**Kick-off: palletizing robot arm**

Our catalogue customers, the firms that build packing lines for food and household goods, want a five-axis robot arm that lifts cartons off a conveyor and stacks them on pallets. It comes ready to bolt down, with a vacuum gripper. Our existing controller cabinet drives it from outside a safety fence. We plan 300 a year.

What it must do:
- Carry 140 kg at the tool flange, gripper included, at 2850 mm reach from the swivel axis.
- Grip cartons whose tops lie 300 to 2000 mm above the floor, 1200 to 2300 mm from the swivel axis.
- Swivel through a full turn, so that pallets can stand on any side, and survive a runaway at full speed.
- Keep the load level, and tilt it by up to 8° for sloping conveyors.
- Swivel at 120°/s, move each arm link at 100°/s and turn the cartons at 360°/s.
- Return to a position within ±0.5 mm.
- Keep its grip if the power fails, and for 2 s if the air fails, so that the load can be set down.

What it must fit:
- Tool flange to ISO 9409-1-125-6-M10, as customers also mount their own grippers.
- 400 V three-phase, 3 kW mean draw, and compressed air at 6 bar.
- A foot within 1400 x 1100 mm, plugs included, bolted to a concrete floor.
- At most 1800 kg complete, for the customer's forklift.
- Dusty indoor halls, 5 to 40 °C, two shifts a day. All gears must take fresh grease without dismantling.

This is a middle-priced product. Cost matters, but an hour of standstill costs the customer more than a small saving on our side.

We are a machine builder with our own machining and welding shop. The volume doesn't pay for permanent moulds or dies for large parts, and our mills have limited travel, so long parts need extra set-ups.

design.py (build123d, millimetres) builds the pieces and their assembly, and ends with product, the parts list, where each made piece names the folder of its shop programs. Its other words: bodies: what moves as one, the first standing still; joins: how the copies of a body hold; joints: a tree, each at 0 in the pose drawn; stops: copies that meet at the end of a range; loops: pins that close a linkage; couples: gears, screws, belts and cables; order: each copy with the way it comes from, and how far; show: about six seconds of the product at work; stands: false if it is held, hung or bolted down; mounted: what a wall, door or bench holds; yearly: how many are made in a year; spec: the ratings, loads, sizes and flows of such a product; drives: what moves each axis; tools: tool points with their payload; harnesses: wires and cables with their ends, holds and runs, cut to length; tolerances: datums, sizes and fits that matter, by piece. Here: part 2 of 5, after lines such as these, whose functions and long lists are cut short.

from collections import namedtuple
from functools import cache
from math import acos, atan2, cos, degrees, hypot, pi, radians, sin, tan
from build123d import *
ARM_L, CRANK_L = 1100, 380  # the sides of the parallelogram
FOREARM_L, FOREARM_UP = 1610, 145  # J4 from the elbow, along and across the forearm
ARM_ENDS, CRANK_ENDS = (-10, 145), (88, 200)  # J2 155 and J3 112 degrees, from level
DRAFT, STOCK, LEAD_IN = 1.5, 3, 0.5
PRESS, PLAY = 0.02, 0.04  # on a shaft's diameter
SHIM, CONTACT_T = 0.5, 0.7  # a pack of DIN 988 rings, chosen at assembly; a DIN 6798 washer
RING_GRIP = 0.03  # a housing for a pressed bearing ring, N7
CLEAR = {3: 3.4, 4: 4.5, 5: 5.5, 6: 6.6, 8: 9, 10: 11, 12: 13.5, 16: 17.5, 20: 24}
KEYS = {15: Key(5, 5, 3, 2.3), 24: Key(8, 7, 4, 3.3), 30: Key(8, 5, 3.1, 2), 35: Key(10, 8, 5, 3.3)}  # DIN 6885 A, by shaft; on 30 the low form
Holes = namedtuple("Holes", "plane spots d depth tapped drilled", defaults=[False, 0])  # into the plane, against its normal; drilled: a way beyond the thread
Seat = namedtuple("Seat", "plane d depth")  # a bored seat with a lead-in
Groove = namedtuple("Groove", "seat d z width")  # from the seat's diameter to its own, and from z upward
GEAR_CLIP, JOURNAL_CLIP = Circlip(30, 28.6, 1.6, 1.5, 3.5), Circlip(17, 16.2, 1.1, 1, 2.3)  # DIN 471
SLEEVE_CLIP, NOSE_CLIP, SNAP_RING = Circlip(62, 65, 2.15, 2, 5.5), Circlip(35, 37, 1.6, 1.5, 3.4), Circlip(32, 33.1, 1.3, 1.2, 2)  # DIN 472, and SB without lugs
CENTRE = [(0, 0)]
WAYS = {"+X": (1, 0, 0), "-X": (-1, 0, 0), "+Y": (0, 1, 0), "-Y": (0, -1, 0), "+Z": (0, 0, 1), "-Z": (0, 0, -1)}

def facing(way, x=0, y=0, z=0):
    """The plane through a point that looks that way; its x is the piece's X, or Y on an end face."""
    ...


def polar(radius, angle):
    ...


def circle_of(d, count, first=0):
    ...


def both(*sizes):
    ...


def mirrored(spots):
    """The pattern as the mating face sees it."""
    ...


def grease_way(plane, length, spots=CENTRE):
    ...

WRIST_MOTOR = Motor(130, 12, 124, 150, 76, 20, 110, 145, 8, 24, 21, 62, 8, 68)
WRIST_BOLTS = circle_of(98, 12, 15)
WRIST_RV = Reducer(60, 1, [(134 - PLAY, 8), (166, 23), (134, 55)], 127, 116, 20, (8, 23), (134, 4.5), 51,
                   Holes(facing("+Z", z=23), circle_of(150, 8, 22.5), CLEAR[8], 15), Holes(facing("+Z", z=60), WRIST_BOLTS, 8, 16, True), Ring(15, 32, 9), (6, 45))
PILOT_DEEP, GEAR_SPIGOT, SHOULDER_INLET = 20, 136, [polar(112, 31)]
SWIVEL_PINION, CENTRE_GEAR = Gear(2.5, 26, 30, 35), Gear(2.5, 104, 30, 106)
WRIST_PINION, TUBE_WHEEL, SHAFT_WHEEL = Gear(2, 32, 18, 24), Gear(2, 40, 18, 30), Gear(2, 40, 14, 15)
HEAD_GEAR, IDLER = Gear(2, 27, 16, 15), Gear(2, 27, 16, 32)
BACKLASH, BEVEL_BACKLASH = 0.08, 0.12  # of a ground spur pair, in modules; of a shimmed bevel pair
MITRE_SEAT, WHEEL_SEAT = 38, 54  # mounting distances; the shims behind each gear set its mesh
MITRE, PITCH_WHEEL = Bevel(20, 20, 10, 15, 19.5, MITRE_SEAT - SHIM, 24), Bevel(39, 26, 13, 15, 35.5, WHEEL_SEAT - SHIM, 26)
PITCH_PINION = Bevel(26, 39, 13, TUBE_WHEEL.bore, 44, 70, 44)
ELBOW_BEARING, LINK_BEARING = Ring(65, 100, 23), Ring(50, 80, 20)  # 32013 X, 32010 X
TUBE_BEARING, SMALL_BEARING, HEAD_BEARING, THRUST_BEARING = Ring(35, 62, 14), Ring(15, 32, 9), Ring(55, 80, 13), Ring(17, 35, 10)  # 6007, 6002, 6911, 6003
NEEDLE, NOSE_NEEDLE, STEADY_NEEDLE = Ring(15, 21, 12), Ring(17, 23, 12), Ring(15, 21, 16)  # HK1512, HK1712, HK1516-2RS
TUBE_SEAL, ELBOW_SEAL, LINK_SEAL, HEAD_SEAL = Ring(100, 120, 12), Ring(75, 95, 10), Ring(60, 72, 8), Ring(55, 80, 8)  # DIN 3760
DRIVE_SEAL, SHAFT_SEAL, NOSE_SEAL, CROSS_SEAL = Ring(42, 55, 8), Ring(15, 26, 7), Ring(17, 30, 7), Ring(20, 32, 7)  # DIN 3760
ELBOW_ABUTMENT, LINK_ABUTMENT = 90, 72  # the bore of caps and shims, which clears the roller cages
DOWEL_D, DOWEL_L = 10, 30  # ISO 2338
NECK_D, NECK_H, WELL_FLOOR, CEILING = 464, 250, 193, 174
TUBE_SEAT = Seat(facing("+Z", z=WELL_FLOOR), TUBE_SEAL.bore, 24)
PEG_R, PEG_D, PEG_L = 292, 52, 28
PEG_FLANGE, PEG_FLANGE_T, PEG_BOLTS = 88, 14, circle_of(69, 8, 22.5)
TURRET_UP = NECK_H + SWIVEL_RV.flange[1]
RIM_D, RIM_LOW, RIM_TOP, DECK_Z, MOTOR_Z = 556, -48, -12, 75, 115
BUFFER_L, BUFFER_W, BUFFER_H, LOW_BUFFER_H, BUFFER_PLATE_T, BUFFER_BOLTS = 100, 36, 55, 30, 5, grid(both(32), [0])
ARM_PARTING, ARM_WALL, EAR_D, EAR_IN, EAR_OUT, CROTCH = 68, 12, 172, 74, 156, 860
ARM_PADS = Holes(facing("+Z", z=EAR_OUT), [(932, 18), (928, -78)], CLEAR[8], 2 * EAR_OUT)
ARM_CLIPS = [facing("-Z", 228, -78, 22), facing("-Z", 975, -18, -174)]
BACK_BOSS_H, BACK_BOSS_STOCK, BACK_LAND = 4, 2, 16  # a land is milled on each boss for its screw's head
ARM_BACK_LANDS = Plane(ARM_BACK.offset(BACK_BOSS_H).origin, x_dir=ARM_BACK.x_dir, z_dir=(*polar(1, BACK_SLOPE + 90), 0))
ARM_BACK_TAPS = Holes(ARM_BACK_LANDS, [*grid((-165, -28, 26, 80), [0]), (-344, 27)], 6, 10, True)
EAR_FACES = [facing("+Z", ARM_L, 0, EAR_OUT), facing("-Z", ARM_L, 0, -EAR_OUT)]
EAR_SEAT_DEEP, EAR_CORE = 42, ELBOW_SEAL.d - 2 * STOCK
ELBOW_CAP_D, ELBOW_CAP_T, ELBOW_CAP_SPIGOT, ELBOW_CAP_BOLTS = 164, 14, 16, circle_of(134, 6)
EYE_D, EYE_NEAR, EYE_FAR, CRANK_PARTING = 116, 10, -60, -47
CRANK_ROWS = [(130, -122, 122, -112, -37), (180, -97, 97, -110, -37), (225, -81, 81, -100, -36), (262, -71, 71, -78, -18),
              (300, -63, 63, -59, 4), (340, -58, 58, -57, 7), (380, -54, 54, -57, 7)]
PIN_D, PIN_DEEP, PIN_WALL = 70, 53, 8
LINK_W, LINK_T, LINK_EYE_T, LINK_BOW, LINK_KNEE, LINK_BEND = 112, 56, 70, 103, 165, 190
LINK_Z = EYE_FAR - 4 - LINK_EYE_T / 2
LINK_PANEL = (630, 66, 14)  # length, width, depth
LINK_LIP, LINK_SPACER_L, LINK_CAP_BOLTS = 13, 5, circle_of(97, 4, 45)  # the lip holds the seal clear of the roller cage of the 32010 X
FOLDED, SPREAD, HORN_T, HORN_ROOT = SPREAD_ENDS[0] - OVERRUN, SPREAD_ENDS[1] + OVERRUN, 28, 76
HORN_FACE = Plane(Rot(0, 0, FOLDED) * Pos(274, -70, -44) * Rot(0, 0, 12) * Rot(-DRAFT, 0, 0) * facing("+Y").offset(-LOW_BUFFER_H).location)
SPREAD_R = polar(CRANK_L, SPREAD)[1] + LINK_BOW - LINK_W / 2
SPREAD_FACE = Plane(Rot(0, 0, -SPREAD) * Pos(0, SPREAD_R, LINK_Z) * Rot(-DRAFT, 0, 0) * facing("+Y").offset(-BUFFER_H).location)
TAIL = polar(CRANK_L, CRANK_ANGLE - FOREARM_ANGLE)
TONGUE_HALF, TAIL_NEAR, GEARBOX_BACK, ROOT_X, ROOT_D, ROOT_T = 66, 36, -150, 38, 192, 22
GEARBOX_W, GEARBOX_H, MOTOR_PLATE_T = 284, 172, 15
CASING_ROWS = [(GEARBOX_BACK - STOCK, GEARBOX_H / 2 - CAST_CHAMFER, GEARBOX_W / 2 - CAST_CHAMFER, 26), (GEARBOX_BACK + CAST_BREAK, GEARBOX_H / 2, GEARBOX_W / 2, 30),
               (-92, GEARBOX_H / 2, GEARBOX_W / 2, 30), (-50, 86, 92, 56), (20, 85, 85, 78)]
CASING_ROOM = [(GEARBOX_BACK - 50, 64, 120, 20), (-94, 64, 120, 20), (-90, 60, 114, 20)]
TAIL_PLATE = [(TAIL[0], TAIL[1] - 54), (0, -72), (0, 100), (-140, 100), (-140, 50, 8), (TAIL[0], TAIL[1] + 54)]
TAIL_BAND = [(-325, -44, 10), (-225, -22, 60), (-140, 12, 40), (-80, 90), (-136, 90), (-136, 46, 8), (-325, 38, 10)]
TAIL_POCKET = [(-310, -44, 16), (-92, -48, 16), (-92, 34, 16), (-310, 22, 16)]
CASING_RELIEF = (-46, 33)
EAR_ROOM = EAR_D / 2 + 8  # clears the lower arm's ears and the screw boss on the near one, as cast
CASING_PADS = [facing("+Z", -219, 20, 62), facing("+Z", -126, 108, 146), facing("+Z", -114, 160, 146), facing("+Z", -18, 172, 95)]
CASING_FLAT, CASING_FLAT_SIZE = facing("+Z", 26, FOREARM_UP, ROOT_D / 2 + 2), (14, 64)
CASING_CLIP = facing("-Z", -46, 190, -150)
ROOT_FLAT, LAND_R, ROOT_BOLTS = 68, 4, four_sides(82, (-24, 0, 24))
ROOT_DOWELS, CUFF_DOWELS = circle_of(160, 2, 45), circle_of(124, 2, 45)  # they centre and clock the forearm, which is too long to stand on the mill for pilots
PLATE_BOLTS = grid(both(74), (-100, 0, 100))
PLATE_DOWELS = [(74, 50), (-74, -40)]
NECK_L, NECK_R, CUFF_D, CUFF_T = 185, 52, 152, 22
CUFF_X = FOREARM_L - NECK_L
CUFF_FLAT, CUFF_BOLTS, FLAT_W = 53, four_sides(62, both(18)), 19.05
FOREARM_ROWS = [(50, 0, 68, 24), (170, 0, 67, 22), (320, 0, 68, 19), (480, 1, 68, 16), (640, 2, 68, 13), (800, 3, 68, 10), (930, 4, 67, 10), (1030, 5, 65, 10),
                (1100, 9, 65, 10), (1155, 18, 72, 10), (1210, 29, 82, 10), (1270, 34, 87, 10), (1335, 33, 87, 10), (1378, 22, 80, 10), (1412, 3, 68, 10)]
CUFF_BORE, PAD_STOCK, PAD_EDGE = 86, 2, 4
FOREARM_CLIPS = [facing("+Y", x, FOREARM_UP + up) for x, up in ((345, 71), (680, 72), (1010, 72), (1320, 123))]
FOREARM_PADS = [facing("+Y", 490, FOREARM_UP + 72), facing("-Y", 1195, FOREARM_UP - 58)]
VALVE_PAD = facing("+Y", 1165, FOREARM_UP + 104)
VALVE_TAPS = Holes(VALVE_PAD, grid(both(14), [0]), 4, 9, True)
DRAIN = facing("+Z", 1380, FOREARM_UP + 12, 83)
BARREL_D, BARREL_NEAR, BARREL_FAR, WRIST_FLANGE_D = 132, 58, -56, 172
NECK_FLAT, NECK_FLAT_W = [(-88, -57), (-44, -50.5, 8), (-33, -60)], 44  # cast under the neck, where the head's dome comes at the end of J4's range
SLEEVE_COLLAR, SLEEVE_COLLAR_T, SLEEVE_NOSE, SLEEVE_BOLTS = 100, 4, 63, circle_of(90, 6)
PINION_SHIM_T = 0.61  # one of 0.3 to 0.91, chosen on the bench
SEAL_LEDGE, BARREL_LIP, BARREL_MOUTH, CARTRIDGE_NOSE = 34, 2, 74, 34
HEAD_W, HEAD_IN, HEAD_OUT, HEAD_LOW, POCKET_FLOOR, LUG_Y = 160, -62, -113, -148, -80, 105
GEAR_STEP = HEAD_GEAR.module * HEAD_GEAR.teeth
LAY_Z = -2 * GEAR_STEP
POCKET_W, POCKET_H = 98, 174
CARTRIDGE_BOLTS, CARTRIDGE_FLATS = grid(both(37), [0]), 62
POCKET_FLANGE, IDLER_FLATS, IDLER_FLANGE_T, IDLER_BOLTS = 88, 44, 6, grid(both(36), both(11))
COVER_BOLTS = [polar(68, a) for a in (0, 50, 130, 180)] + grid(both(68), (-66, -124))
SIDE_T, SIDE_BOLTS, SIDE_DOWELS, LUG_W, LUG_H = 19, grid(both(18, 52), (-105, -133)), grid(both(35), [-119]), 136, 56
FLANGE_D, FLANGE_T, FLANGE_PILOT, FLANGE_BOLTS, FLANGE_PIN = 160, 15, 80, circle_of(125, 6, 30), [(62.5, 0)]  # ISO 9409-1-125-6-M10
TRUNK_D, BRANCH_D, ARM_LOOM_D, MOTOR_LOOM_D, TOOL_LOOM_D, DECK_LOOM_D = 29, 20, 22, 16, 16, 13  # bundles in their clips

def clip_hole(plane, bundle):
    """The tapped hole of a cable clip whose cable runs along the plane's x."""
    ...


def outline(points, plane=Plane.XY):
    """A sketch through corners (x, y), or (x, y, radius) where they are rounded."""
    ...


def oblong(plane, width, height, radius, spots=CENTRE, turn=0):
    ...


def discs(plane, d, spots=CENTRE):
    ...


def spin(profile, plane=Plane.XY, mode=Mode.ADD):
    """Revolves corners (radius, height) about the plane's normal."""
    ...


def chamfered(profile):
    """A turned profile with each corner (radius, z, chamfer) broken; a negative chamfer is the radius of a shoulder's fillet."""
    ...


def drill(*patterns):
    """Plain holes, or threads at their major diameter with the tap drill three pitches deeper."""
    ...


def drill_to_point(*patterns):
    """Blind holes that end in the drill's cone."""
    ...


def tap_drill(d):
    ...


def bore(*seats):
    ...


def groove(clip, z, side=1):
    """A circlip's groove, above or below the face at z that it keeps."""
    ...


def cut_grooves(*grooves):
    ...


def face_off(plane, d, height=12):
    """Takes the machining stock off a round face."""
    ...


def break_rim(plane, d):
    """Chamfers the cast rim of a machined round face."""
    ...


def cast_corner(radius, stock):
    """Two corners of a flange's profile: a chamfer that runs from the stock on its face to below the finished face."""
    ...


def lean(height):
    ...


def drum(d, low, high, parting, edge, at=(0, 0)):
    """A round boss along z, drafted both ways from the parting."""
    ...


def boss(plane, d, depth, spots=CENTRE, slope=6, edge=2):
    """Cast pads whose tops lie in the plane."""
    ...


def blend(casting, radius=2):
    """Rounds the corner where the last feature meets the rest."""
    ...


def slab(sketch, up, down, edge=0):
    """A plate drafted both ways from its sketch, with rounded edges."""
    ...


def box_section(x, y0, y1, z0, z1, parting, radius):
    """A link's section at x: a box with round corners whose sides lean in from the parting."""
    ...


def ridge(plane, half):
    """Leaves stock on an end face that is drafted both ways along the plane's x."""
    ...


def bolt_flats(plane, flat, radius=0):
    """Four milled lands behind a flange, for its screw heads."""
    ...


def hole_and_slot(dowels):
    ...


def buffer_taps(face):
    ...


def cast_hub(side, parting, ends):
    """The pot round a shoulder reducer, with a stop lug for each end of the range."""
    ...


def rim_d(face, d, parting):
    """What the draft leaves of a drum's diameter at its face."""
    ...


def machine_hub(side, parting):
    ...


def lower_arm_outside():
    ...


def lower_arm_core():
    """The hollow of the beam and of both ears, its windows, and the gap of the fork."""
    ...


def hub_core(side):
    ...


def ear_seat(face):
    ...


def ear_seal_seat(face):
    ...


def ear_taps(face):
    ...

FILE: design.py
def pin_core(at, d, low, high, parting):
    """A round core along z, drafted both ways from the parting into its prints."""
    with BuildPart() as core:
        spin([(0, low), (d / 2 - lean(parting - low), low), (d / 2, parting), (d / 2 - lean(high - parting), high), (0, high)], facing("+Z", *at))
    return core.part


def ear_core():
    return pin_core((ARM_L, 0), EAR_CORE, -EAR_OUT - 40, EAR_OUT + 40, ARM_PARTING)


def make_lower_arm():
    with BuildPart() as arm:
        add(lower_arm_outside())
        add(lower_arm_core(), mode=Mode.SUBTRACT)
        add(hub_core(1), mode=Mode.SUBTRACT)
        add(ear_core(), mode=Mode.SUBTRACT)
        machine_hub(1, ARM_PARTING)
        for face in EAR_FACES:
            face_off(face, EAR_D + 4)
            break_rim(face, rim_d(face, EAR_D, ARM_PARTING))
            bore(ear_seat(face), ear_seal_seat(face))
            drill(ear_taps(face))
        with BuildSketch(ARM_BACK_LANDS), Locations(*shifted(ARM_BACK_TAPS.spots, (0, -BACK_LAND / 2))):
            Rectangle(2 * BACK_LAND, 2 * BACK_LAND)
        extrude(amount=2 * BACK_BOSS_STOCK, mode=Mode.SUBTRACT)
        drill(ARM_PADS, ARM_BACK_TAPS, buffer_taps(HORN_FACE), *[clip_hole(plane, ARM_LOOM_D) for plane in ARM_CLIPS])
    return arm.part


def pin_seat(at):
    return Seat(facing("-Z", *at, EYE_FAR), PIN_D, PIN_DEEP)


def pin_screw_holes(at, near):
    floor = EYE_FAR + PIN_DEEP + PIN_WALL
    return [Holes(facing("+Z", *at, near), CENTRE, 30, near - floor), Holes(facing("+Z", *at, floor), CENTRE, CLEAR[16], PIN_WALL)]


def machine_eye(at, near, parting):
    face = pin_seat(at).plane
    face_off(face, EYE_D + 4)
    break_rim(face, rim_d(face, EYE_D, parting))
    bore(pin_seat(at))
    drill(*pin_screw_holes(at, near))


@cache
def crank_outside():
    with BuildPart() as crank:
        loft([box_section(*row, CRANK_PARTING, 8) for row in CRANK_ROWS])
        cast_hub(-1, CRANK_PARTING, CRANK_ENDS)
        drum(EYE_D, EYE_FAR - STOCK, EYE_NEAR, CRANK_PARTING, 3, (CRANK_L, 0))
        pad = SPREAD_R - BUFFER_H / cos(radians(DRAFT)) + lean(CRANK_PARTING - LINK_Z)
        add(slab(oblong(Plane.XY.offset(CRANK_PARTING).rotated((0, 0, -SPREAD)), BUFFER_L + 14, 40, 4, [(0, pad - 20)]), 7, CRANK_PARTING - LINK_Z + BUFFER_W / 2 + 2))
    return crank.part


def make_crank():
    with BuildPart() as crank:
        add(crank_outside())
        add(hub_core(-1), mode=Mode.SUBTRACT)
        machine_hub(-1, CRANK_PARTING)
        machine_eye((CRANK_L, 0), EYE_NEAR, CRANK_PARTING)
        drill(buffer_taps(SPREAD_FACE))
    return crank.part


LINK_EYES = [facing("-Z", x, 0, -LINK_EYE_T / 2) for x in (0, ARM_L)]


def link_seats(eye):
    return [Seat(eye, LINK_BEARING.d - RING_GRIP, LINK_EYE_T - LINK_LIP), Seat(facing("+Z", eye.origin.X, 0, LINK_EYE_T / 2), LINK_SEAL.d, LINK_LIP + 1)]


def link_taps(eye):
    return Holes(eye, LINK_CAP_BOLTS, 6, 14, True)


@cache
def rear_link_outside():
    with BuildSketch() as side:
        with BuildLine():
            FilletPolyline((0, 0), (LINK_KNEE, LINK_BOW), (ARM_L - LINK_KNEE, LINK_BOW), (ARM_L, 0), radius=LINK_BEND)
            offset(amount=LINK_W / 2)
        make_face()
    with BuildPart() as link:
        add(slab(side.sketch, LINK_T / 2, LINK_T / 2, 8))
        length, width, depth = LINK_PANEL
        for way, z in (("+Z", LINK_T / 2), ("-Z", -LINK_T / 2)):
            face = facing(way, ARM_L / 2, LINK_BOW, z)
            loft([oblong(face, length, width, 26), oblong(face.offset(-depth), length - 10, width - 10, 21)], mode=Mode.SUBTRACT)
            fillet(link.edges().filter_by_position(Axis.Z, *[face.offset(-depth).origin.Z + e for e in both(0.01)]), 5)
        for x in (0, ARM_L):
            drum(EYE_D, -LINK_EYE_T / 2 - STOCK, LINK_EYE_T / 2, 0, 3, (x, 0))
    return link.part


def make_rear_link():
    with BuildPart() as link:
        add(rear_link_outside())
        for eye in LINK_EYES:
            face_off(eye, EYE_D + 4)
            break_rim(eye, rim_d(eye, EYE_D, 0))
            bore(*link_seats(eye))
            drill(link_taps(eye))
    return link.part


GEARBOX_FACE, CASING_FACE = facing("-X", GEARBOX_BACK, FOREARM_UP), facing("+X", ROOT_X, FOREARM_UP)
CASING_MOUTH, CASING_DOWELS = 118, Holes(CASING_FACE, ROOT_DOWELS, DOWEL_D, DOWEL_L / 2 + 1)
REAR_BEARING_SEAT = Seat(facing("-X", CASING_ROOM[-1][0], FOREARM_UP), TUBE_BEARING.d, TUBE_BEARING.width + 3)  # the ring floats, as the forearm grows more than the tube
REAR_SEAL_SEAT = Seat(REAR_BEARING_SEAT.plane.offset(-REAR_BEARING_SEAT.depth), DRIVE_SEAL.d, DRIVE_SEAL.width + 1)
ELBOW_SEAT = Seat(facing("-Z", z=-TONGUE_HALF), ELBOW_BEARING.bore + 1, 2 * TONGUE_HALF + 1)
CASING_TAPS, GEARBOX_TAPS = Holes(CASING_FACE, ROOT_BOLTS, 10, 19, True), Holes(GEARBOX_FACE, PLATE_BOLTS, 8, 18, True)
GEARBOX_DOWELS = Holes(GEARBOX_FACE, PLATE_DOWELS, 6, 12)


@cache
def elbow_casing_outside():
    with BuildPart() as casing:
        loft([box_section(x, FOREARM_UP - h, FOREARM_UP + h, -w, w, 0, r) for x, h, w, r in CASING_ROWS], ruled=True)
        spin([(0, -40), (ROOT_D / 2 - 14, -40), (ROOT_D / 2, -28, 4), *reversed(cast_corner(ROOT_D / 2, 2)), (0, 5)], CASING_FACE)
        for way, z in (("+Z", TONGUE_HALF + STOCK), ("-Z", -TONGUE_HALF - STOCK)):  # room for the lower arm's ears
            spin([(0, 0), (EAR_ROOM, 0), (EAR_ROOM + 4, 90), (0, 90)], facing(way, z=z), Mode.SUBTRACT)
        add(slab(outline(TAIL_PLATE), TAIL_NEAR - 4, -EYE_FAR - 4, 6))
        extrude(outline(TAIL_BAND, Plane.XY.offset(20)), 36, taper=6)
        drum(156, -TONGUE_HALF - STOCK, TONGUE_HALF + STOCK, 0, 3)
        drum(EYE_D, EYE_FAR - STOCK, TAIL_NEAR, 0, 3, TAIL)
        extrude(outline(TAIL_POCKET, Plane.XY.offset(EYE_FAR)), -EYE_FAR - 1, taper=5, mode=Mode.SUBTRACT)
        for pad in CASING_PADS:
            boss(pad, 30, 20)
            blend(casing)
        loft([oblong(CASING_FLAT.offset(-depth), *[size + depth / 4 for size in CASING_FLAT_SIZE], 3) for depth in (0, 12)])
        boss(CASING_CLIP, 44, 100, [(10, 0)], 24)
        blend(casing, 5)
        spin([(0, -70), (15, -70), (13, 0), (15, 70), (0, 70)], facing("+Z", *CASING_RELIEF), Mode.SUBTRACT)
        cored = PIN_D / 2 - STOCK
        spin([(0, STOCK), (cored, STOCK), (cored - 2, STOCK - PIN_DEEP, 4), (0, STOCK - PIN_DEEP)], pin_seat(TAIL).plane, Mode.SUBTRACT)
    return casing.part


@cache
def elbow_casing_core():
    with BuildPart() as core:
        loft([box_section(x, FOREARM_UP - h, FOREARM_UP + h, -w, w, 0, r) for x, h, w, r in CASING_ROOM], ruled=True)
        wall, seat, mouth = CASING_ROOM[-1][0] - ROOT_X, DRIVE_SEAL.d / 2 - STOCK, CASING_MOUTH / 2
        spin([(0, wall - 2), (seat, wall - 2), (seat, wall + 30), (mouth, wall + 30, 10), (mouth, 45), (0, 48)], CASING_FACE)
    return core.part


CASING_CLIP_TAP = clip_hole(CASING_CLIP.rotated((0, 0, 90)), ARM_LOOM_D)
CASING_INLET = Holes(facing("+Y", -122, FOREARM_UP + GEARBOX_H / 2 - 1, 46), CENTRE, 8, 22, True)
CASING_OUTLET = Holes(facing("-Z", -126.5, FOREARM_UP, -GEARBOX_W / 2), CENTRE, 8, 22, True)  # a punch reaches the shaft wheel's pin through it
CASING_TOP_CLIP = facing("+Y", -122, FOREARM_UP + GEARBOX_H / 2)
CASING_PAD_TAPS = [Holes(pad, CENTRE, 12, 12, True) for pad in CASING_PADS]


def make_elbow_casing():
    with BuildPart() as casing:
        add(elbow_casing_outside())
        add(elbow_casing_core(), mode=Mode.SUBTRACT)
        face_off(CASING_FACE, ROOT_D + 4, 50)
        extrude(oblong(GEARBOX_FACE, GEARBOX_H + 2, GEARBOX_W + 2, 5), STOCK + 1, mode=Mode.SUBTRACT)
        face_off(ELBOW_SEAT.plane, 160)
        face_off(facing("+Z", z=TONGUE_HALF), 160)
        bore(REAR_BEARING_SEAT, REAR_SEAL_SEAT, ELBOW_SEAT)
        hole_and_slot(CASING_DOWELS)
        machine_eye(TAIL, TAIL_NEAR, 0)
        drill(CASING_TAPS, GEARBOX_TAPS, GEARBOX_DOWELS, CASING_INLET, CASING_OUTLET, CASING_CLIP_TAP, clip_hole(CASING_TOP_CLIP, MOTOR_LOOM_D), *CASING_PAD_TAPS)
    return casing.part


ROOT_FACE, CUFF_FACE = facing("-X", ROOT_X, FOREARM_UP), facing("+X", CUFF_X, FOREARM_UP)
ROOT_HOLES, CUFF_TAPS = Holes(ROOT_FACE, ROOT_BOLTS, CLEAR[10], ROOT_T), Holes(CUFF_FACE, CUFF_BOLTS, 10, 21, True)
FOREARM_DOWELS = [Holes(face, spots, DOWEL_D, DOWEL_L / 2) for face, spots in ((ROOT_FACE, mirrored(ROOT_DOWELS)), (CUFF_FACE, CUFF_DOWELS))]
DRAIN_TAP = Holes(DRAIN, CENTRE, 10, 20, True)


@cache
def forearm_outside():
    with BuildPart() as forearm:
        loft([discs(facing("+X", x, FOREARM_UP + rise), 2 * radius) for x, rise, radius, _ in FOREARM_ROWS])
        behind = [(r, -ROOT_T - z) for r, z in reversed(cast_corner(ROOT_D / 2, 2))]
        spin([(0, 6), *cast_corner(ROOT_D / 2, 6), *behind, (72, -ROOT_T - 8, 10), (62, -ROOT_T - 30), (0, -ROOT_T - 30)], ROOT_FACE)
        blend(forearm, 8)
        ridge(Plane(ROOT_FACE.origin, x_dir=WAYS["+Z"], z_dir=ROOT_FACE.z_dir), ROOT_D / 2 + 1)
        spin([(0, 4), *cast_corner(CUFF_D / 2, 2), (CUFF_D / 2, -28, 5), (46, -46), (0, -46)], CUFF_FACE)
        for plane in FOREARM_CLIPS:
            boss(plane.offset(PAD_STOCK), 34, 18, [(0, 8)], edge=PAD_EDGE)
            blend(forearm)
        for plane in FOREARM_PADS:
            boss(plane, 30, 12)
            blend(forearm)
        boss(VALVE_PAD.offset(PAD_STOCK), 50, 34, edge=PAD_EDGE)
        blend(forearm, 5)
        boss(DRAIN, 26, 14)
        blend(forearm, 3)
    return forearm.part


@cache
def forearm_core():
    with BuildPart() as core:
        rows = [(-20, *FOREARM_ROWS[0][1:]), *FOREARM_ROWS[1:-2], (1370, 20, 76, 10)]
        loft([discs(facing("+X", x, FOREARM_UP + rise), 2 * (radius - wall)) for x, rise, radius, wall in rows])
        spin([(0, -70), (CUFF_BORE / 2, -70), (CUFF_BORE / 2, 55), (0, 57)], CUFF_FACE)
        for plane in FOREARM_CLIPS:  # metal under the clips' threads
            spin([(0, -20), (9, -20, 3), (16, 0), (0, 0)], plane.shift_origin(plane.from_local_coords(clip_hole(plane, TOOL_LOOM_D).spots[0])), Mode.SUBTRACT)
    return core.part


def make_forearm():
    with BuildPart() as forearm:
        add(forearm_outside())
        add(forearm_core(), mode=Mode.SUBTRACT)
        face_off(ROOT_FACE, ROOT_D + 10)
        face_off(CUFF_FACE, CUFF_D + 10)
        bolt_flats(CASING_FACE.offset(ROOT_T), ROOT_FLAT, LAND_R)
        for plane in FOREARM_CLIPS:
            extrude(discs(plane, 44, [(0, 8)]), 4, mode=Mode.SUBTRACT)
        face_off(VALVE_PAD, 72)
        drill_to_point(*FOREARM_DOWELS)
        drill(ROOT_HOLES, CUFF_TAPS, VALVE_TAPS, DRAIN_TAP, *[clip_hole(plane, TOOL_LOOM_D) for plane in FOREARM_CLIPS])
    return forearm.part


NECK_FACE = facing("-X", -NECK_L)
NECK_SEAT = Seat(NECK_FACE, 80, NECK_L - SLEEVE_NOSE + 2)  # for the sleeve that carries the bevel pinion
NECK_RECESS = Holes(NECK_FACE, CENTRE, SLEEVE_COLLAR + 1, SLEEVE_COLLAR_T + 6)
NECK_MOUTH = Seat(NECK_FACE.offset(-NECK_RECESS.depth), NECK_SEAT.d, 1)
SLEEVE_TAPS = Holes(NECK_MOUTH.plane, SLEEVE_BOLTS, 4, 9, True)
NECK_DOWELS = Holes(NECK_FACE, mirrored(CUFF_DOWELS), DOWEL_D, DOWEL_L / 2 + 1)
NECK_HOLES = Holes(NECK_FACE, CUFF_BOLTS, CLEAR[10], CUFF_T)
PITCH_SEAT = Seat(facing("-Z", z=BARREL_FAR), WRIST_RV.groove[0], WRIST_RV.flange[0] + 1)
PITCH_TAPS = Holes(PITCH_SEAT.plane, WRIST_RV.case_holes.spots, 8, 17, True)
PITCH_VENTS = Holes(PITCH_SEAT.plane, [spot for spot in PITCH_TAPS.spots if spot[0] > -50], tap_drill(8), 32)
BARREL_GREASE = Holes(facing("+Y", y=BARREL_D / 2), [(0, -22)], 8, 12, True)  # J4's outlet, beyond the bevel gears
BARREL_FACE = facing("+Z", z=BARREL_NEAR)
HEAD_BEARING_SEAT = Seat(facing("-Z", z=SEAL_LEDGE), HEAD_BEARING.d - RING_GRIP, BARREL_NEAR - BARREL_LIP - SEAL_LEDGE)  # bored from inside, in line with the reducer's pilot


@cache
def wrist_housing_outside():
    with BuildPart() as housing:
        spin([(0, BARREL_FAR - 6), (WRIST_FLANGE_D / 2, BARREL_FAR - 6), (WRIST_FLANGE_D / 2, BARREL_FAR + 24, 4), (BARREL_D / 2, BARREL_FAR + 32, 6),
              (BARREL_D / 2, BARREL_NEAR + 6, 10), (0, BARREL_NEAR + 6)])
        spin([(0, 6), (CUFF_D / 2, 6), (CUFF_D / 2, -CUFF_T - 2, 3), (NECK_R, -CUFF_T - 6, 6), (NECK_R, -94, 1.5), (NECK_R + 4, -95.5, 1.5), (NECK_R + 2, -NECK_L), (0, -NECK_L)], NECK_FACE)
        blend(housing, 3)
        extrude(outline(NECK_FLAT), NECK_FLAT_W / 2, both=True, mode=Mode.SUBTRACT)
        for plane in (NECK_FACE, *[face.rotated((0, 0, 90)) for face in (PITCH_SEAT.plane, BARREL_FACE)]):
            ridge(plane, WRIST_FLANGE_D / 2 + 1)
    return housing.part


@cache
def wrist_housing_core():
    mouth = BARREL_MOUTH / 2 - STOCK
    with BuildPart() as core:
        spin([(0, BARREL_FAR - 42), (56, BARREL_FAR - 40), (56, SEAL_LEDGE, 8), (mouth, SEAL_LEDGE), (mouth, BARREL_NEAR + 35), (0, BARREL_NEAR + 37)])
        spin([(0, 42), (37, 40), (37, 39 - NECK_L), (0, 39 - NECK_L)], NECK_FACE)
    return core.part


def make_wrist_housing():
    with BuildPart() as housing:
        add(wrist_housing_outside())
        add(wrist_housing_core(), mode=Mode.SUBTRACT)
        for face in (NECK_FACE, PITCH_SEAT.plane, BARREL_FACE):
            face_off(face, WRIST_FLANGE_D + 10)
        bore(NECK_SEAT, PITCH_SEAT, HEAD_BEARING_SEAT)
        bolt_flats(facing("+X", CUFF_T - NECK_L), CUFF_FLAT)
        drill(NECK_HOLES, NECK_RECESS, SLEEVE_TAPS, PITCH_TAPS, PITCH_VENTS, BARREL_GREASE, Holes(BARREL_FACE, CENTRE, BARREL_MOUTH, BARREL_LIP))
        bore(NECK_MOUTH)
        hole_and_slot(NECK_DOWELS)
    return housing.part

COVER_FACE, GEAR_FLOOR, LUG_FACE = facing("-Y", y=HEAD_OUT), facing("-Y", y=POCKET_FLOOR), Plane((0, LUG_Y, 0), x_dir=(-1, 0, 0), z_dir=(0, 1, 0))
ROLL_SEAT = Seat(facing("-Z", z=HEAD_LOW), PITCH_SEAT.d, PITCH_SEAT.depth)
ROLL_TAPS = PITCH_TAPS._replace(plane=ROLL_SEAT.plane)
CARTRIDGE_SEATS = [Seat(facing("-Y", 0, POCKET_FLOOR, z), HEAD_BEARING.bore, depth) for z, depth in ((0, 21), (LAY_Z, 44))]
IDLER_SEAT = Seat(facing("-Y", 0, POCKET_FLOOR, -GEAR_STEP), 20, 4)
GEAR_FLOOR_TAPS = [Holes(seat.plane, CARTRIDGE_BOLTS, 6, 10, True) for seat in CARTRIDGE_SEATS] + [Holes(IDLER_SEAT.plane, IDLER_BOLTS, 6, 12, True)]
COVER_TAPS, LUG_TAPS = Holes(COVER_FACE, COVER_BOLTS, 6, 14, True), Holes(LUG_FACE, SIDE_BOLTS, 10, 24, True)
LUG_DOWELS = Holes(LUG_FACE, SIDE_DOWELS, DOWEL_D, DOWEL_L / 2)  # drilled and reamed through the side plate, with both on one mandrel
DOME = [(40, LAY_Z + 5), (14, LAY_Z + 38)]  # the cone over the mitre gears
DOME_FACE = Plane(((DOME[0][0] + DOME[1][0]) / 2, 0, (DOME[0][1] + DOME[1][1]) / 2), x_dir=WAYS["+Y"], z_dir=(DOME[1][1] - DOME[0][1], 0, DOME[0][0] - DOME[1][0]))
POCKET_Y, POCKET_INLET_Z = POCKET_FLOOR - 12, -95
POCKET_SIDE = Plane((HEAD_W / 2 + lean(POCKET_INLET_Z), POCKET_Y, POCKET_INLET_Z), x_dir=WAYS["+Y"], z_dir=(1, 0, lean(1)))
POCKET_GREASE = [grease_way(POCKET_SIDE, 35), grease_way(facing("+Z", 0, POCKET_Y, HEAD_W / 2), 48)]  # inlet and outlet of the spur gears
ROLL_GREASE = [grease_way(facing("+Z", -56, -24, HEAD_LOW + 33), 25), grease_way(Plane(Rot(0, 0, 30) * DOME_FACE.location), 16)]  # of the J5 reducer and its mitre gears


def head_outline(plane, low, inset=0):
    half = HEAD_W / 2 - inset
    return outline([(-half - lean(low), low), (half + lean(low), low), (half - lean(half), half, half - 1), (-half + lean(half), half, half - 1)], plane)


@cache
def wrist_head_outside():
    low = HEAD_LOW - STOCK
    with BuildPart() as head:
        extrude(head_outline(facing("-Y", y=HEAD_IN + 10), low), 80)
        extrude(outline([(HEAD_IN + 4, low), (HEAD_IN - 1, 90), (HEAD_OUT - 2, 90), (HEAD_OUT - 7, low)], Plane.YZ), HEAD_W, both=True, mode=Mode.INTERSECT)
        spin([(0, low), (WRIST_FLANGE_D / 2 + 1, low), (WRIST_FLANGE_D / 2, HEAD_LOW + 28, 6), (0, HEAD_LOW + 34)])
        blend(head, 3)
        tunnel = Plane((0, 2, low), x_dir=WAYS["+X"], z_dir=(0, -1, lean(1)))
        extrude(outline([(-39, 1), (39, 1), (37, LAY_Z + 37 - low, 36), (-37, LAY_Z + 37 - low, 36)], tunnel), 6 - HEAD_IN, dir=WAYS["-Y"])
        blend(head)
        extrude(oblong(facing("+Z", 0, LUG_Y - 35, low), LUG_W, 80, 6), LUG_H + STOCK, taper=2 * DRAFT)
        blend(head, 3)
        spin([(0, low), (42, low), (*DOME[0], 10), (*DOME[1], 8), (0, DOME[1][1])])
        extrude(oblong(facing("+Z", 0, 24, low), 70, 40, 6), LUG_H, taper=2 * DRAFT)  # the web from the dome to the lug
        boss(ROLL_GREASE[0].plane, 18, 8)
    return head.part


@cache
def wrist_head_core():
    with BuildPart() as core:
        extrude(oblong(GEAR_FLOOR.offset(STOCK), POCKET_W - 2 * STOCK, POCKET_H - 2 * STOCK, 12, [(0, -GEAR_STEP)]), 70)
        spin([(0, 0), (29, 0), (29, 37), (24, 37), (24, 90), (0, 90)], facing("-Y", z=LAY_Z))
        spin([(0, HEAD_LOW - 35), (29, HEAD_LOW - 35), (31, HEAD_LOW - STOCK), (31, LAY_Z - 2, 6), (10, LAY_Z + 24), (0, LAY_Z + 24)])
    return core.part


def make_wrist_head():
    with BuildPart() as head:
        add(wrist_head_outside())
        add(wrist_head_core(), mode=Mode.SUBTRACT)
        for plane in (ROLL_SEAT.plane, COVER_FACE, LUG_FACE):
            face_off(plane, 3 * HEAD_W)
        extrude(oblong(GEAR_FLOOR, POCKET_W, POCKET_H, 12, [(0, -GEAR_STEP)]), 40, mode=Mode.SUBTRACT)
        bore(ROLL_SEAT, IDLER_SEAT, *CARTRIDGE_SEATS)
        drill_to_point(LUG_DOWELS)
        drill(ROLL_TAPS, COVER_TAPS, LUG_TAPS, *GEAR_FLOOR_TAPS, *POCKET_GREASE, *ROLL_GREASE)
    return head.part


# ================================================================ turned pieces: corners (radius, z) or (radius, z, chamfer), outside rising and inside falling
def bush(bore, d, length, edge=LEAD_IN):
    return [(bore / 2, 0, edge), (d / 2, 0, edge), (d / 2, length, edge), (bore / 2, length, edge)]


def gear_blank(gear, hub_d=0, length=0):
    tip, hole = gear.module * (gear.teeth + 2) / 2, gear.bore / 2
    hub = [(hub_d / 2, gear.face), (hub_d / 2, length, LEAD_IN)] if hub_d else []
    return [(hole, 0, LEAD_IN), (tip, 0, LEAD_IN), (tip, gear.face, LEAD_IN), *hub, (hole, length or gear.face, LEAD_IN)]


def easy(d):
    return (d - PLAY) / 2


GUARD_STOCK, GUARD_BORE, GUARD_SEAT, GUARD_L = 101.6, 88.9, 100.1, TURRET_UP + DECK_Z - 3 - WELL_FLOOR + TUBE_SEAT.depth
DRIVE_TUBE_D, DRIVE_TUBE_WALL, SHAFT_D, TUBE_END_L, CLIP_ROOM = 69.85, 3.175, 15, 90, 4  # the tube whirls at 3700 rpm and runs to 2730
DRIVE_TUBE_BORE = DRIVE_TUBE_D - 2 * DRIVE_TUBE_WALL
STEADY_D = DRIVE_TUBE_BORE - 0.35  # it is centred on a mandrel while its pins are drilled
TUBE_SOCKET, TUBE_SPIGOT, TUBE_SPIGOT_L, STEADY_L, SLEEVE_BORE = 63.7, 63.77, 32, 36, 73  # ground H7, and s6 in it
TUBE_TIP = PITCH_PINION.front - CLIP_ROOM  # from J4
TUBE_SEAT_L = PITCH_PINION.back - TUBE_TIP
TUBE_REAR, TUBE_FRONT = CASING_ROOM[-1][0] - TUBE_SEAT_L, FOREARM_L - TUBE_TIP
TRACK_FROM, TRACK_TO, SPIGOT_END = TUBE_SEAT_L + TUBE_BEARING.width, 62, TUBE_END_L + TUBE_SPIGOT_L  # along a tube end
SHAFT_SEAL_AT = SPIGOT_END - SHAFT_SEAL.width - 1
INNER_NEEDLE_AT = SHAFT_SEAL_AT - NEEDLE.width - 1
# Tube and shaft are each located by one ball bearing behind their bevel gear. Their rear ends float, with a gap between them.
NOSE_SEAL_AT, THRUST_AT, NOSE_END, NOSE_BOSS, NOSE_BORE, WHEEL_GAP = 112, 124, 139, 50, 18, 2.5
JOURNAL_AT, SOCKET_FROM, SOCKET_TO, SOCKET_D, SOCKET_DEEP = TUBE_TIP + THRUST_AT, 181, 215, 24, 30  # the mitre shaft, from J4
MOTOR_FACE_X = GEARBOX_BACK - MOTOR_PLATE_T
SHAFT_REAR, SHAFT_START = MOTOR_FACE_X + WRIST_MOTOR.shoulder, SOCKET_TO - SOCKET_DEEP + 1
SHAFT_L, SHAFT_GROUND, SHAFT_TIP_D, SHAFT_LEAD = FOREARM_L - SHAFT_START - SHAFT_REAR - 0.5, SHAFT_D - 0.01, 13, 1.8
WRIST_PINION_L, SWIVEL_PINION_L, PINION_RECESS, CENTRE_GEAR_UP, GEAR_PILOT, GEAR_WEB = 42, 85, 16, 18, 4, 23
SPUR_OUT, LIP_AT = 106, 86
SLEEVE_SHOULDER, COLLAR_AT, SLEEVE_HOLE = PITCH_PINION.back + TUBE_BEARING.width, NECK_L - NECK_RECESS.depth + PINION_SHIM_T, 52  # from J4
SLEEVE_LEDGE, SLEEVE_GROOVE = SLEEVE_SHOULDER + DRIVE_SEAL.width + 2, Groove(NECK_SEAT.d, NECK_SEAT.d - 3.2, SLEEVE_SHOULDER + 4, 2.8)
IDLER_L, IDLER_STACK = 2 * SMALL_BEARING.width, 2 * SMALL_BEARING.width + SNAP_RING.t
IDLER_MIDDLE = SPUR_OUT + POCKET_FLOOR - IDLER_L / 2  # above the pocket's floor
IDLER_FROM, IDLER_TO = IDLER_MIDDLE - IDLER_STACK / 2, IDLER_MIDDLE + IDLER_STACK / 2
PIN_COLLAR = 4 + LINK_LIP
CONE_ABUTMENT, CAGE_ROOM = 56, 4  # collar and washer stay inside the roller cages of the 32010 X, which stand out from the rings
PIN_L = PIN_COLLAR + 2 * LINK_BEARING.width + LINK_SPACER_L
ELBOW_CLAMP = EAR_OUT - ELBOW_CAP_SPIGOT - SHIM  # where the end plates press the cones
END_PLATE_D, END_PLATE_T, END_PLATE_BOLTS = 73, 12, circle_of(46, 6)  # six M8 of class 12.9 clamp the casing with 150 kN
ELBOW_BEARING_AT, ELBOW_SHAFT_END = ELBOW_CLAMP - ELBOW_BEARING.width, ELBOW_CLAMP - 1
LINK_CAP_T, LINK_CAP_SPIGOT = 17, LINK_EYE_T + 4 - PIN_L - SHIM
SMALL_SEAT, PIN_SHANK, PIN_SEAT, TUBE_END_BORE = 15.01, PIN_D + 0.07, 50.02, 17  # k5, s6, m5
ELBOW_JOURNAL, ELBOW_SHAFT_D, TUBE_JOURNAL, TUBE_GEAR_SEAT = 65.02, ELBOW_SEAT.d - 0.01, 35.01, TUBE_WHEEL.bore + PRESS  # m5, g5, k5, n5
SMALL_HOUSING, STEADY_HOUSING, LINK_HOUSING, ELBOW_HOUSING = 31.99, 20.96, LINK_BEARING.d - RING_GRIP, ELBOW_BEARING.d - RING_GRIP  # M7, S7, N7, N7
NEEDLE_HOUSING, NOSE_HOUSING, THRUST_HOUSING = NEEDLE.d - PRESS, NOSE_NEEDLE.d - PRESS, THRUST_BEARING.d - 0.01  # N6, N6, M7
NOSE_RACE, THRUST_SEAT, SLEEVE_D = NOSE_NEEDLE.bore - 0.01, THRUST_BEARING.bore + 0.01, NECK_SEAT.d - 0.02  # g5, k5, g6
TUBE_END_OUTSIDE = [(TUBE_GEAR_SEAT / 2, 0, LEAD_IN), (TUBE_GEAR_SEAT / 2, TUBE_SEAT_L + 0.5), (TUBE_JOURNAL / 2, TUBE_SEAT_L + 0.5, 1), (TUBE_JOURNAL / 2, TRACK_FROM),
                    (DRIVE_SEAL.bore / 2, TRACK_FROM, 1.2), (DRIVE_SEAL.bore / 2, TRACK_TO), (23, TRACK_TO), (DRIVE_TUBE_D / 2, 82), (DRIVE_TUBE_D / 2, TUBE_END_L),
                    (TUBE_SPIGOT / 2, TUBE_END_L), (TUBE_SPIGOT / 2, SPIGOT_END, 1)]

PROFILES = {
    "cable tube": [(GUARD_BORE / 2, 0), (GUARD_SEAT / 2, 0, 1), (GUARD_SEAT / 2, 28), (GUARD_STOCK / 2, 29), (GUARD_STOCK / 2, GUARD_L - 29), (50, GUARD_L - 28),
                   (50, GUARD_L, 1.5), (GUARD_BORE / 2, GUARD_L)],
    "centre gear": [(CENTRE_GEAR.bore / 2, GEAR_PILOT), (GEAR_SPIGOT / 2, GEAR_PILOT), (GEAR_SPIGOT / 2, 0, LEAD_IN), *gear_blank(CENTRE_GEAR)[1:3],
                    (GEAR_SPIGOT / 2, CENTRE_GEAR.face, LEAD_IN), (GEAR_SPIGOT / 2, GEAR_WEB), (CENTRE_GEAR.bore / 2, GEAR_WEB)],
    "swivel pinion": [(SWIVEL_PINION.bore / 2, PINION_RECESS), (22.5, PINION_RECESS), (22.5, 0, LEAD_IN), *gear_blank(SWIVEL_PINION, 54, SWIVEL_PINION_L)[1:]],
    "wrist pinion": gear_blank(WRIST_PINION, 42, WRIST_PINION_L),
    "tube wheel": [(TUBE_WHEEL.bore / 2, CLIP_ROOM), (22, CLIP_ROOM), (22, 0, LEAD_IN), *gear_blank(TUBE_WHEEL, PITCH_PINION.hub, TUBE_SEAT_L)[1:]],
    "shaft wheel": gear_blank(SHAFT_WHEEL, 28, TUBE_REAR - SHAFT_REAR - WHEEL_GAP),
    "head gear": gear_blank(HEAD_GEAR, MITRE.hub, SPUR_OUT - LIP_AT),
    "idler": gear_blank(IDLER._replace(bore=SMALL_HOUSING), 40, IDLER_L),
    "idler pin": [(0, 0.5 - IDLER_SEAT.depth), (IDLER_SEAT.d / 2 - 0.01, 0.5 - IDLER_SEAT.depth, LEAD_IN), (IDLER_SEAT.d / 2 - 0.01, 0), (POCKET_FLANGE / 2, 0),
                  (POCKET_FLANGE / 2, IDLER_FLANGE_T, LEAD_IN), (10, IDLER_FLANGE_T), (10, IDLER_FROM), (SMALL_SEAT / 2, IDLER_FROM), (SMALL_SEAT / 2, IDLER_TO - 0.5, LEAD_IN),
                  (0, IDLER_TO - 0.5)],
    "cross shaft": [(0, MITRE.front + 0.5), (SMALL_SEAT / 2, MITRE.front + 0.5, LEAD_IN), (SMALL_SEAT / 2, MITRE_SEAT + 9), (CROSS_SEAL.bore / 2, MITRE_SEAT + 9, 1),
                    (CROSS_SEAL.bore / 2, LIP_AT - 9), (SMALL_SEAT / 2, LIP_AT - 9), (SMALL_SEAT / 2, SPUR_OUT - 0.5, LEAD_IN), (0, SPUR_OUT - 0.5)],
    "cartridge": [(14, LIP_AT), (SMALL_HOUSING / 2, LIP_AT), (SMALL_HOUSING / 2, CARTRIDGE_NOSE, LEAD_IN), (27.495, CARTRIDGE_NOSE, 1), (27.495, -POCKET_FLOOR),
                  (POCKET_FLANGE / 2, -POCKET_FLOOR), (POCKET_FLANGE / 2, 8 - POCKET_FLOOR, LEAD_IN), (14, 8 - POCKET_FLOOR)],
    "tube end": [(TUBE_END_BORE / 2, NEEDLE.width), (NEEDLE_HOUSING / 2, NEEDLE.width), (NEEDLE_HOUSING / 2, 0, LEAD_IN), *TUBE_END_OUTSIDE, (SHAFT_SEAL.d / 2, SPIGOT_END, LEAD_IN),
                 (SHAFT_SEAL.d / 2, SHAFT_SEAL_AT), (NEEDLE_HOUSING / 2, SHAFT_SEAL_AT, LEAD_IN), (NEEDLE_HOUSING / 2, INNER_NEEDLE_AT), (TUBE_END_BORE / 2, INNER_NEEDLE_AT)],
    "tube nose": [(NOSE_BORE / 2, NOSE_NEEDLE.width), (NOSE_HOUSING / 2, NOSE_NEEDLE.width), (NOSE_HOUSING / 2, 0, LEAD_IN), *TUBE_END_OUTSIDE, (NOSE_BOSS / 2, SPIGOT_END),
                  (NOSE_BOSS / 2, NOSE_END, LEAD_IN), (THRUST_HOUSING / 2, NOSE_END, LEAD_IN), (THRUST_HOUSING / 2, THRUST_AT), (NOSE_SEAL.d / 2, THRUST_AT, LEAD_IN),
                  (NOSE_SEAL.d / 2, NOSE_SEAL_AT), (NOSE_BORE / 2, NOSE_SEAL_AT)],
    "mitre shaft": [(0, MITRE.front + 0.5), (SMALL_SEAT / 2, MITRE.front + 0.5, LEAD_IN), (SMALL_SEAT / 2, MITRE_SEAT), (NOSE_RACE / 2, MITRE_SEAT, 0.3), (NOSE_RACE / 2, JOURNAL_AT - 0.5),
                    (THRUST_SEAT / 2, JOURNAL_AT - 0.5), (THRUST_SEAT / 2, JOURNAL_AT + THRUST_BEARING.width), (10, JOURNAL_AT + THRUST_BEARING.width), (10, SOCKET_FROM),
                    (SOCKET_D / 2, SOCKET_FROM, 1), (SOCKET_D / 2, SOCKET_TO, LEAD_IN), (SHAFT_D / 2, SOCKET_TO, LEAD_IN), (SHAFT_D / 2, SOCKET_TO - SOCKET_DEEP),
                    (0, SOCKET_TO - SOCKET_DEEP)],
    "drive shaft": [(0, 0), (SHAFT_TIP_D / 2, 0), (SHAFT_GROUND / 2, SHAFT_LEAD), (SHAFT_GROUND / 2, SHAFT_L - SHAFT_LEAD), (SHAFT_TIP_D / 2, SHAFT_L), (0, SHAFT_L)],
    "steady bush": [(TUBE_END_BORE / 2, STEADY_NEEDLE.width), (STEADY_HOUSING / 2, STEADY_NEEDLE.width), (STEADY_HOUSING / 2, 0, LEAD_IN), (STEADY_D / 2, 0, 1),
                    (STEADY_D / 2, STEADY_L, 1), (14, STEADY_L), (TUBE_END_BORE / 2, STEADY_L - 10)],
    "neck sleeve": [(SLEEVE_HOLE / 2, SLEEVE_LEDGE), (DRIVE_SEAL.d / 2, SLEEVE_LEDGE), (DRIVE_SEAL.d / 2, SLEEVE_SHOULDER, LEAD_IN), (TUBE_BEARING.d / 2, SLEEVE_SHOULDER),
                    (TUBE_BEARING.d / 2, SLEEVE_NOSE, LEAD_IN), (SLEEVE_D / 2, SLEEVE_NOSE, 1), (SLEEVE_D / 2, COLLAR_AT), (SLEEVE_COLLAR / 2, COLLAR_AT),
                    (SLEEVE_COLLAR / 2, COLLAR_AT + SLEEVE_COLLAR_T, LEAD_IN), (SLEEVE_BORE / 2, COLLAR_AT + SLEEVE_COLLAR_T, LEAD_IN), (SLEEVE_BORE / 2, SLEEVE_LEDGE + 8),
                    (SLEEVE_HOLE / 2, SLEEVE_LEDGE + 8)],
    "elbow shaft": [(0, -ELBOW_SHAFT_END), (ELBOW_JOURNAL / 2, -ELBOW_SHAFT_END, 1), (ELBOW_JOURNAL / 2, 1 - TONGUE_HALF), (ELBOW_SHAFT_D / 2, 4 - TONGUE_HALF),
                    (ELBOW_SHAFT_D / 2, TONGUE_HALF, -LEAD_IN), (ELBOW_SEAL.bore / 2, TONGUE_HALF), (ELBOW_SEAL.bore / 2, ELBOW_BEARING_AT, 1),
                    (ELBOW_JOURNAL / 2, ELBOW_BEARING_AT, -1), (ELBOW_JOURNAL / 2, ELBOW_SHAFT_END, 1), (0, ELBOW_SHAFT_END)],
    "elbow spacer": bush(ELBOW_BEARING.bore + 0.1, ELBOW_SEAL.bore, ELBOW_BEARING_AT - TONGUE_HALF),
    "stop peg": [(0, -PEG_FLANGE_T), (easy(PEG_FLANGE), -PEG_FLANGE_T, 1), (easy(PEG_FLANGE), 0, LEAD_IN), (PEG_D / 2, 0, -1), (PEG_D / 2, PEG_L, 2), (0, PEG_L)],
    "end plate": [(0, 0), (END_PLATE_D / 2, 0, LEAD_IN), (END_PLATE_D / 2, END_PLATE_T, 1), (0, END_PLATE_T)],
    "pin washer": bush(CLEAR[16], CONE_ABUTMENT, END_PLATE_T),
    "elbow cap": [(0, 5), (ELBOW_ABUTMENT / 2, 5), (ELBOW_ABUTMENT / 2, -ELBOW_CAP_SPIGOT), (easy(ELBOW_HOUSING), -ELBOW_CAP_SPIGOT, LEAD_IN), (easy(ELBOW_HOUSING), 0),
                  (ELBOW_CAP_D / 2, 0), (ELBOW_CAP_D / 2, ELBOW_CAP_T, 2), (0, ELBOW_CAP_T)],
    "link pin": [(0, -PIN_DEEP), (PIN_SHANK / 2, -PIN_DEEP, 1), (PIN_SHANK / 2, 0), (LINK_SEAL.bore / 2, 0, -3), (LINK_SEAL.bore / 2, PIN_COLLAR - CAGE_ROOM, 1),
                 (CONE_ABUTMENT / 2, PIN_COLLAR - CAGE_ROOM, -LEAD_IN), (CONE_ABUTMENT / 2, PIN_COLLAR, LEAD_IN), (PIN_SEAT / 2, PIN_COLLAR, -1),
                 (PIN_SEAT / 2, PIN_L - 0.5, 1), (0, PIN_L - 0.5)],
    "link spacer": bush(LINK_BEARING.bore + 0.2, 58, LINK_SPACER_L),
    "link cap": [(0, 11), (LINK_ABUTMENT / 2, 11), (LINK_ABUTMENT / 2, -LINK_CAP_SPIGOT), (easy(LINK_HOUSING), -LINK_CAP_SPIGOT, LEAD_IN), (easy(LINK_HOUSING), 0), (56, 0),
                 (56, LINK_CAP_T, 1), (0, LINK_CAP_T)],
    "tool flange": [(0, 8), (FLANGE_PILOT / 2, 8), (FLANGE_PILOT / 2, 0, LEAD_IN), (FLANGE_D / 2, 0, 1), (FLANGE_D / 2, FLANGE_T, 1), (easy(40), FLANGE_T),
                    (easy(40), FLANGE_T + 3, LEAD_IN), (0, FLANGE_T + 3)],
}
GROOVES = {
    "tube end": [groove(GEAR_CLIP, CLIP_ROOM, -1)],
    "tube nose": [groove(GEAR_CLIP, CLIP_ROOM, -1), groove(NOSE_CLIP, THRUST_AT + THRUST_BEARING.width)],
    "mitre shaft": [groove(JOURNAL_CLIP, JOURNAL_AT, -1)],
    "neck sleeve": [groove(SLEEVE_CLIP, PITCH_PINION.back, -1), SLEEVE_GROOVE],
    "cartridge": [groove(SNAP_RING, MITRE_SEAT - 0.1, -1)],
    "idler": [groove(SNAP_RING, (IDLER_L - SNAP_RING.width) / 2)],
}


def counterbored(plane, spots, size, thickness):
    head = {6: 11, 8: 14, 10: 17.5, 16: 26}[size]
    return [Holes(plane, spots, head, size + 0.5), Holes(plane.offset(-size - 0.5), spots, CLEAR[size], thickness - size - 0.5)]


def end_taps(low, high, size, depth):
    return [Holes(facing("-Z", z=low), CENTRE, size, depth, True), Holes(facing("+Z", z=high), CENTRE, size, depth, True)]


KeySeat = namedtuple("KeySeat", "shaft z length")
CROSS_KEYS = [KeySeat(SHAFT_D, MITRE.front + 9.5, 14), KeySeat(SHAFT_D, SPUR_OUT - 9.5, 14)]
SOCKET_PIN, WHEEL_PIN = Holes(facing("+X", SOCKET_D / 2, 0, SHAFT_START + 14), CENTRE, 4, SOCKET_D), Holes(facing("+X", 14, 0, SHAFT_WHEEL.face + 3.5), CENTRE, 4, 28)
SHAFT_PINS = Holes(facing("+X", SHAFT_D / 2), [(0, SOCKET_PIN.plane.origin.Z - SHAFT_START), (0, SHAFT_L + 0.5 - WHEEL_PIN.plane.origin.Z)], 4, SHAFT_D)
PIN_MOUTHS, PIN_MOUTH_D = [facing(way, z=z).offset(SHAFT_D / 2) for _, z in SHAFT_PINS.spots for way in ("+X", "-X")], 5  # countersunk, as they pass the seals' lips
TUBE_KEY = KeySeat(TUBE_WHEEL.bore, (NEEDLE.width + TUBE_SEAT_L) / 2, 16)  # behind the needle bearing
TUBE_PIN_D, TUBE_PIN_L, END_PINS_AT, STEADIES_AT = 5, 16, TUBE_END_L + TUBE_SPIGOT_L / 2, (557, 1117)  # the steadies part the drive shaft's span in three
ELBOW_TAPS = [taps._replace(spots=END_PLATE_BOLTS) for taps in end_taps(-ELBOW_SHAFT_END, ELBOW_SHAFT_END, 8, 20)]
PULLER_TAPS = end_taps(-ELBOW_SHAFT_END, ELBOW_SHAFT_END, 16, 32)  # they also take the grinder's centres
END_PLATE_HOLES, PEG_HOLES = Holes(facing("+Z", z=END_PLATE_T), END_PLATE_BOLTS, CLEAR[8], END_PLATE_T), counterbored(facing("+Z"), PEG_BOLTS, 8, PEG_FLANGE_T)
IDLER_TAP, IDLER_HOLES = Holes(facing("+Z", z=IDLER_TO - 0.5), CENTRE, 6, 12, True), Holes(facing("+Z", z=IDLER_FLANGE_T), IDLER_BOLTS, CLEAR[6], IDLER_FLANGE_T)
SLEEVE_HOLES = Holes(facing("+Z", z=COLLAR_AT + SLEEVE_COLLAR_T), SLEEVE_BOLTS, CLEAR[4], SLEEVE_COLLAR_T)
CROSS_TAPS, PIN_TAPS = end_taps(MITRE.front + 0.5, SPUR_OUT - 0.5, 6, 12), end_taps(-PIN_DEEP, PIN_L - 0.5, 16, 32)
CENTRE_GEAR_HOLES = Holes(facing("+Z", z=GEAR_WEB), circle_of(121, 12), CLEAR[6], GEAR_WEB - GEAR_PILOT)
ELBOW_CAP_HOLES = counterbored(facing("+Z", z=ELBOW_CAP_T), ELBOW_CAP_BOLTS, 8, ELBOW_CAP_T)
LINK_CAP_HOLES = counterbored(facing("+Z", z=LINK_CAP_T), LINK_CAP_BOLTS, 6, LINK_CAP_T)
CARTRIDGE_HOLES = Holes(facing("+Z", z=8 - POCKET_FLOOR), CARTRIDGE_BOLTS, CLEAR[6], 8)
FLANGE_HOLES = counterbored(facing("-Z"), WRIST_BOLTS, 8, FLANGE_T)
FLANGE_TAPS, FLANGE_DOWEL = Holes(facing("-Z"), FLANGE_BOLTS, 10, FLANGE_T, True), Holes(facing("-Z"), FLANGE_PIN, 10, 10)


def tube_pins(*heights, depth=TUBE_PIN_L):
    """Pairs of spring pins, opposite each other for balance, through the drive tube's wall; one jig drills tube, ends and steadies."""
    return [Holes(facing(way, z=z).offset(DRIVE_TUBE_D / 2), CENTRE, TUBE_PIN_D, depth) for z in heights for way in ("+X", "-X")]


def key_slot(seat):
    """The outline of a parallel key on its shaft, at +x."""
    with BuildSketch(facing("+X", seat.shaft / 2 + 0.1, 0, seat.z)) as slot:
        SlotOverall(seat.length, KEYS[seat.shaft].width, rotation=90)
    return slot.sketch


def keyway(bore, low, high):
    key = KEYS[bore]
    with Locations((0, 0, low)):
        Box(bore / 2 + key.hub, key.width, high - low, align=(Align.MIN, Align.CENTER, Align.MIN), mode=Mode.SUBTRACT)


def turned(name, holes=(), keys=(), pins=()):
    with BuildPart() as piece:
        spin(chamfered(PROFILES[name]))
        cut_grooves(*GROOVES.get(name, ()))
        drill(*holes)
        drill_to_point(*pins)
        for seat in keys:
            extrude(key_slot(seat), -KEYS[seat.shaft].sunk - 0.1, mode=Mode.SUBTRACT)
    return piece.part


def flank(module, teeth, backlash):
    """Radius and half angle of a 20 degree involute tooth at its root and at three places on its flank."""
    pitch, pressure = module * teeth / 2, radians(20)
    base, root, tip = pitch * cos(pressure), pitch - 1.25 * module, pitch + module

    def half(radius):
        roll = acos(min(base / radius, 1))
        return degrees((pi * module / 2 - backlash) / (2 * pitch) + tan(pressure) - pressure - tan(roll) + roll)

    start = max(base, root + 0.25 * module)
    return [(r, half(r)) for r in (root, start, (start + tip) / 2, tip)]


def toothed(plane, teeth, side):
    with BuildSketch(plane) as wheel:
        with BuildLine():
            for k in range(teeth):
                rising, falling = ([polar(r, 360 * k / teeth + way * a) for r, a in side] for way in (-1, 1))
                for points in (rising, falling):
                    Line(*points[:2])
                    ThreePointArc(*points[1:])
                ThreePointArc(rising[-1], polar(side[-1][0] + 0.2, 360 * k / teeth), falling[-1])
                Line(falling[0], polar(side[0][0], 360 * (k + 1) / teeth - side[0][1]))
        make_face()
    return wheel.sketch


def spur_gear(name, gear, holes=()):
    with BuildPart() as wheel:
        add(turned(name))
        extrude(toothed(Plane.XY.offset(-1), gear.teeth, flank(gear.module, gear.teeth, BACKLASH * gear.module / 2)), 100, mode=Mode.INTERSECT)
        if gear.bore in KEYS and not holes:
            keyway(gear.bore, 0, 100)
        drill(*holes)
    return wheel.part


def make_cable_tube():
    return turned("cable tube")


def make_centre_gear():
    return spur_gear("centre gear", CENTRE_GEAR, [CENTRE_GEAR_HOLES])


def make_swivel_pinion():
    return spur_gear("swivel pinion", SWIVEL_PINION)


def make_wrist_pinion():
    return spur_gear("wrist pinion", WRIST_PINION)


def make_tube_wheel():
    return spur_gear("tube wheel", TUBE_WHEEL)


def make_shaft_wheel():
    return spur_gear("shaft wheel", SHAFT_WHEEL, [WHEEL_PIN])


def make_head_gear():
    return spur_gear("head gear", HEAD_GEAR)


def make_idler():
    return spur_gear("idler", IDLER)


def flange_flats(holes, flats):
    half = POCKET_FLANGE / 2 + 2
    return outline([(x * half, y * flats / 2) for x, y in ((-1, -1), (1, -1), (1, 1), (-1, 1))], holes.plane)


def make_idler_pin():
    with BuildPart() as pin:
        add(turned("idler pin", [IDLER_TAP, IDLER_HOLES]))
        extrude(flange_flats(IDLER_HOLES, IDLER_FLATS), 50, both=True, mode=Mode.INTERSECT)
    return pin.part


def make_cross_shaft():
    return turned("cross shaft", CROSS_TAPS, CROSS_KEYS)


def make_cartridge():
    with BuildPart() as cartridge:
        add(turned("cartridge", [CARTRIDGE_HOLES]))
        extrude(flange_flats(CARTRIDGE_HOLES, CARTRIDGE_FLATS), -100, mode=Mode.INTERSECT)
    return cartridge.part


def make_tube_end():
    return turned("tube end", keys=[TUBE_KEY], pins=tube_pins(END_PINS_AT))


def make_tube_nose():
    return turned("tube nose", keys=[TUBE_KEY], pins=tube_pins(END_PINS_AT))


def make_mitre_shaft():
    return turned("mitre shaft", [CROSS_TAPS[0], SOCKET_PIN], CROSS_KEYS[:1])


def make_drive_shaft():
    with BuildPart() as shaft:
        add(turned("drive shaft", [SHAFT_PINS]))
        for mouth in PIN_MOUTHS:
            spin([(0, 0), (PIN_MOUTH_D / 2, 0), (0, -PIN_MOUTH_D / 2)], mouth, Mode.SUBTRACT)
    return shaft.part


def make_steady_bush():
    return turned("steady bush", pins=tube_pins(STEADY_L / 2))


def make_neck_sleeve():
    return turned("neck sleeve", [SLEEVE_HOLES])


def make_elbow_shaft():
    return turned("elbow shaft", ELBOW_TAPS + PULLER_TAPS)
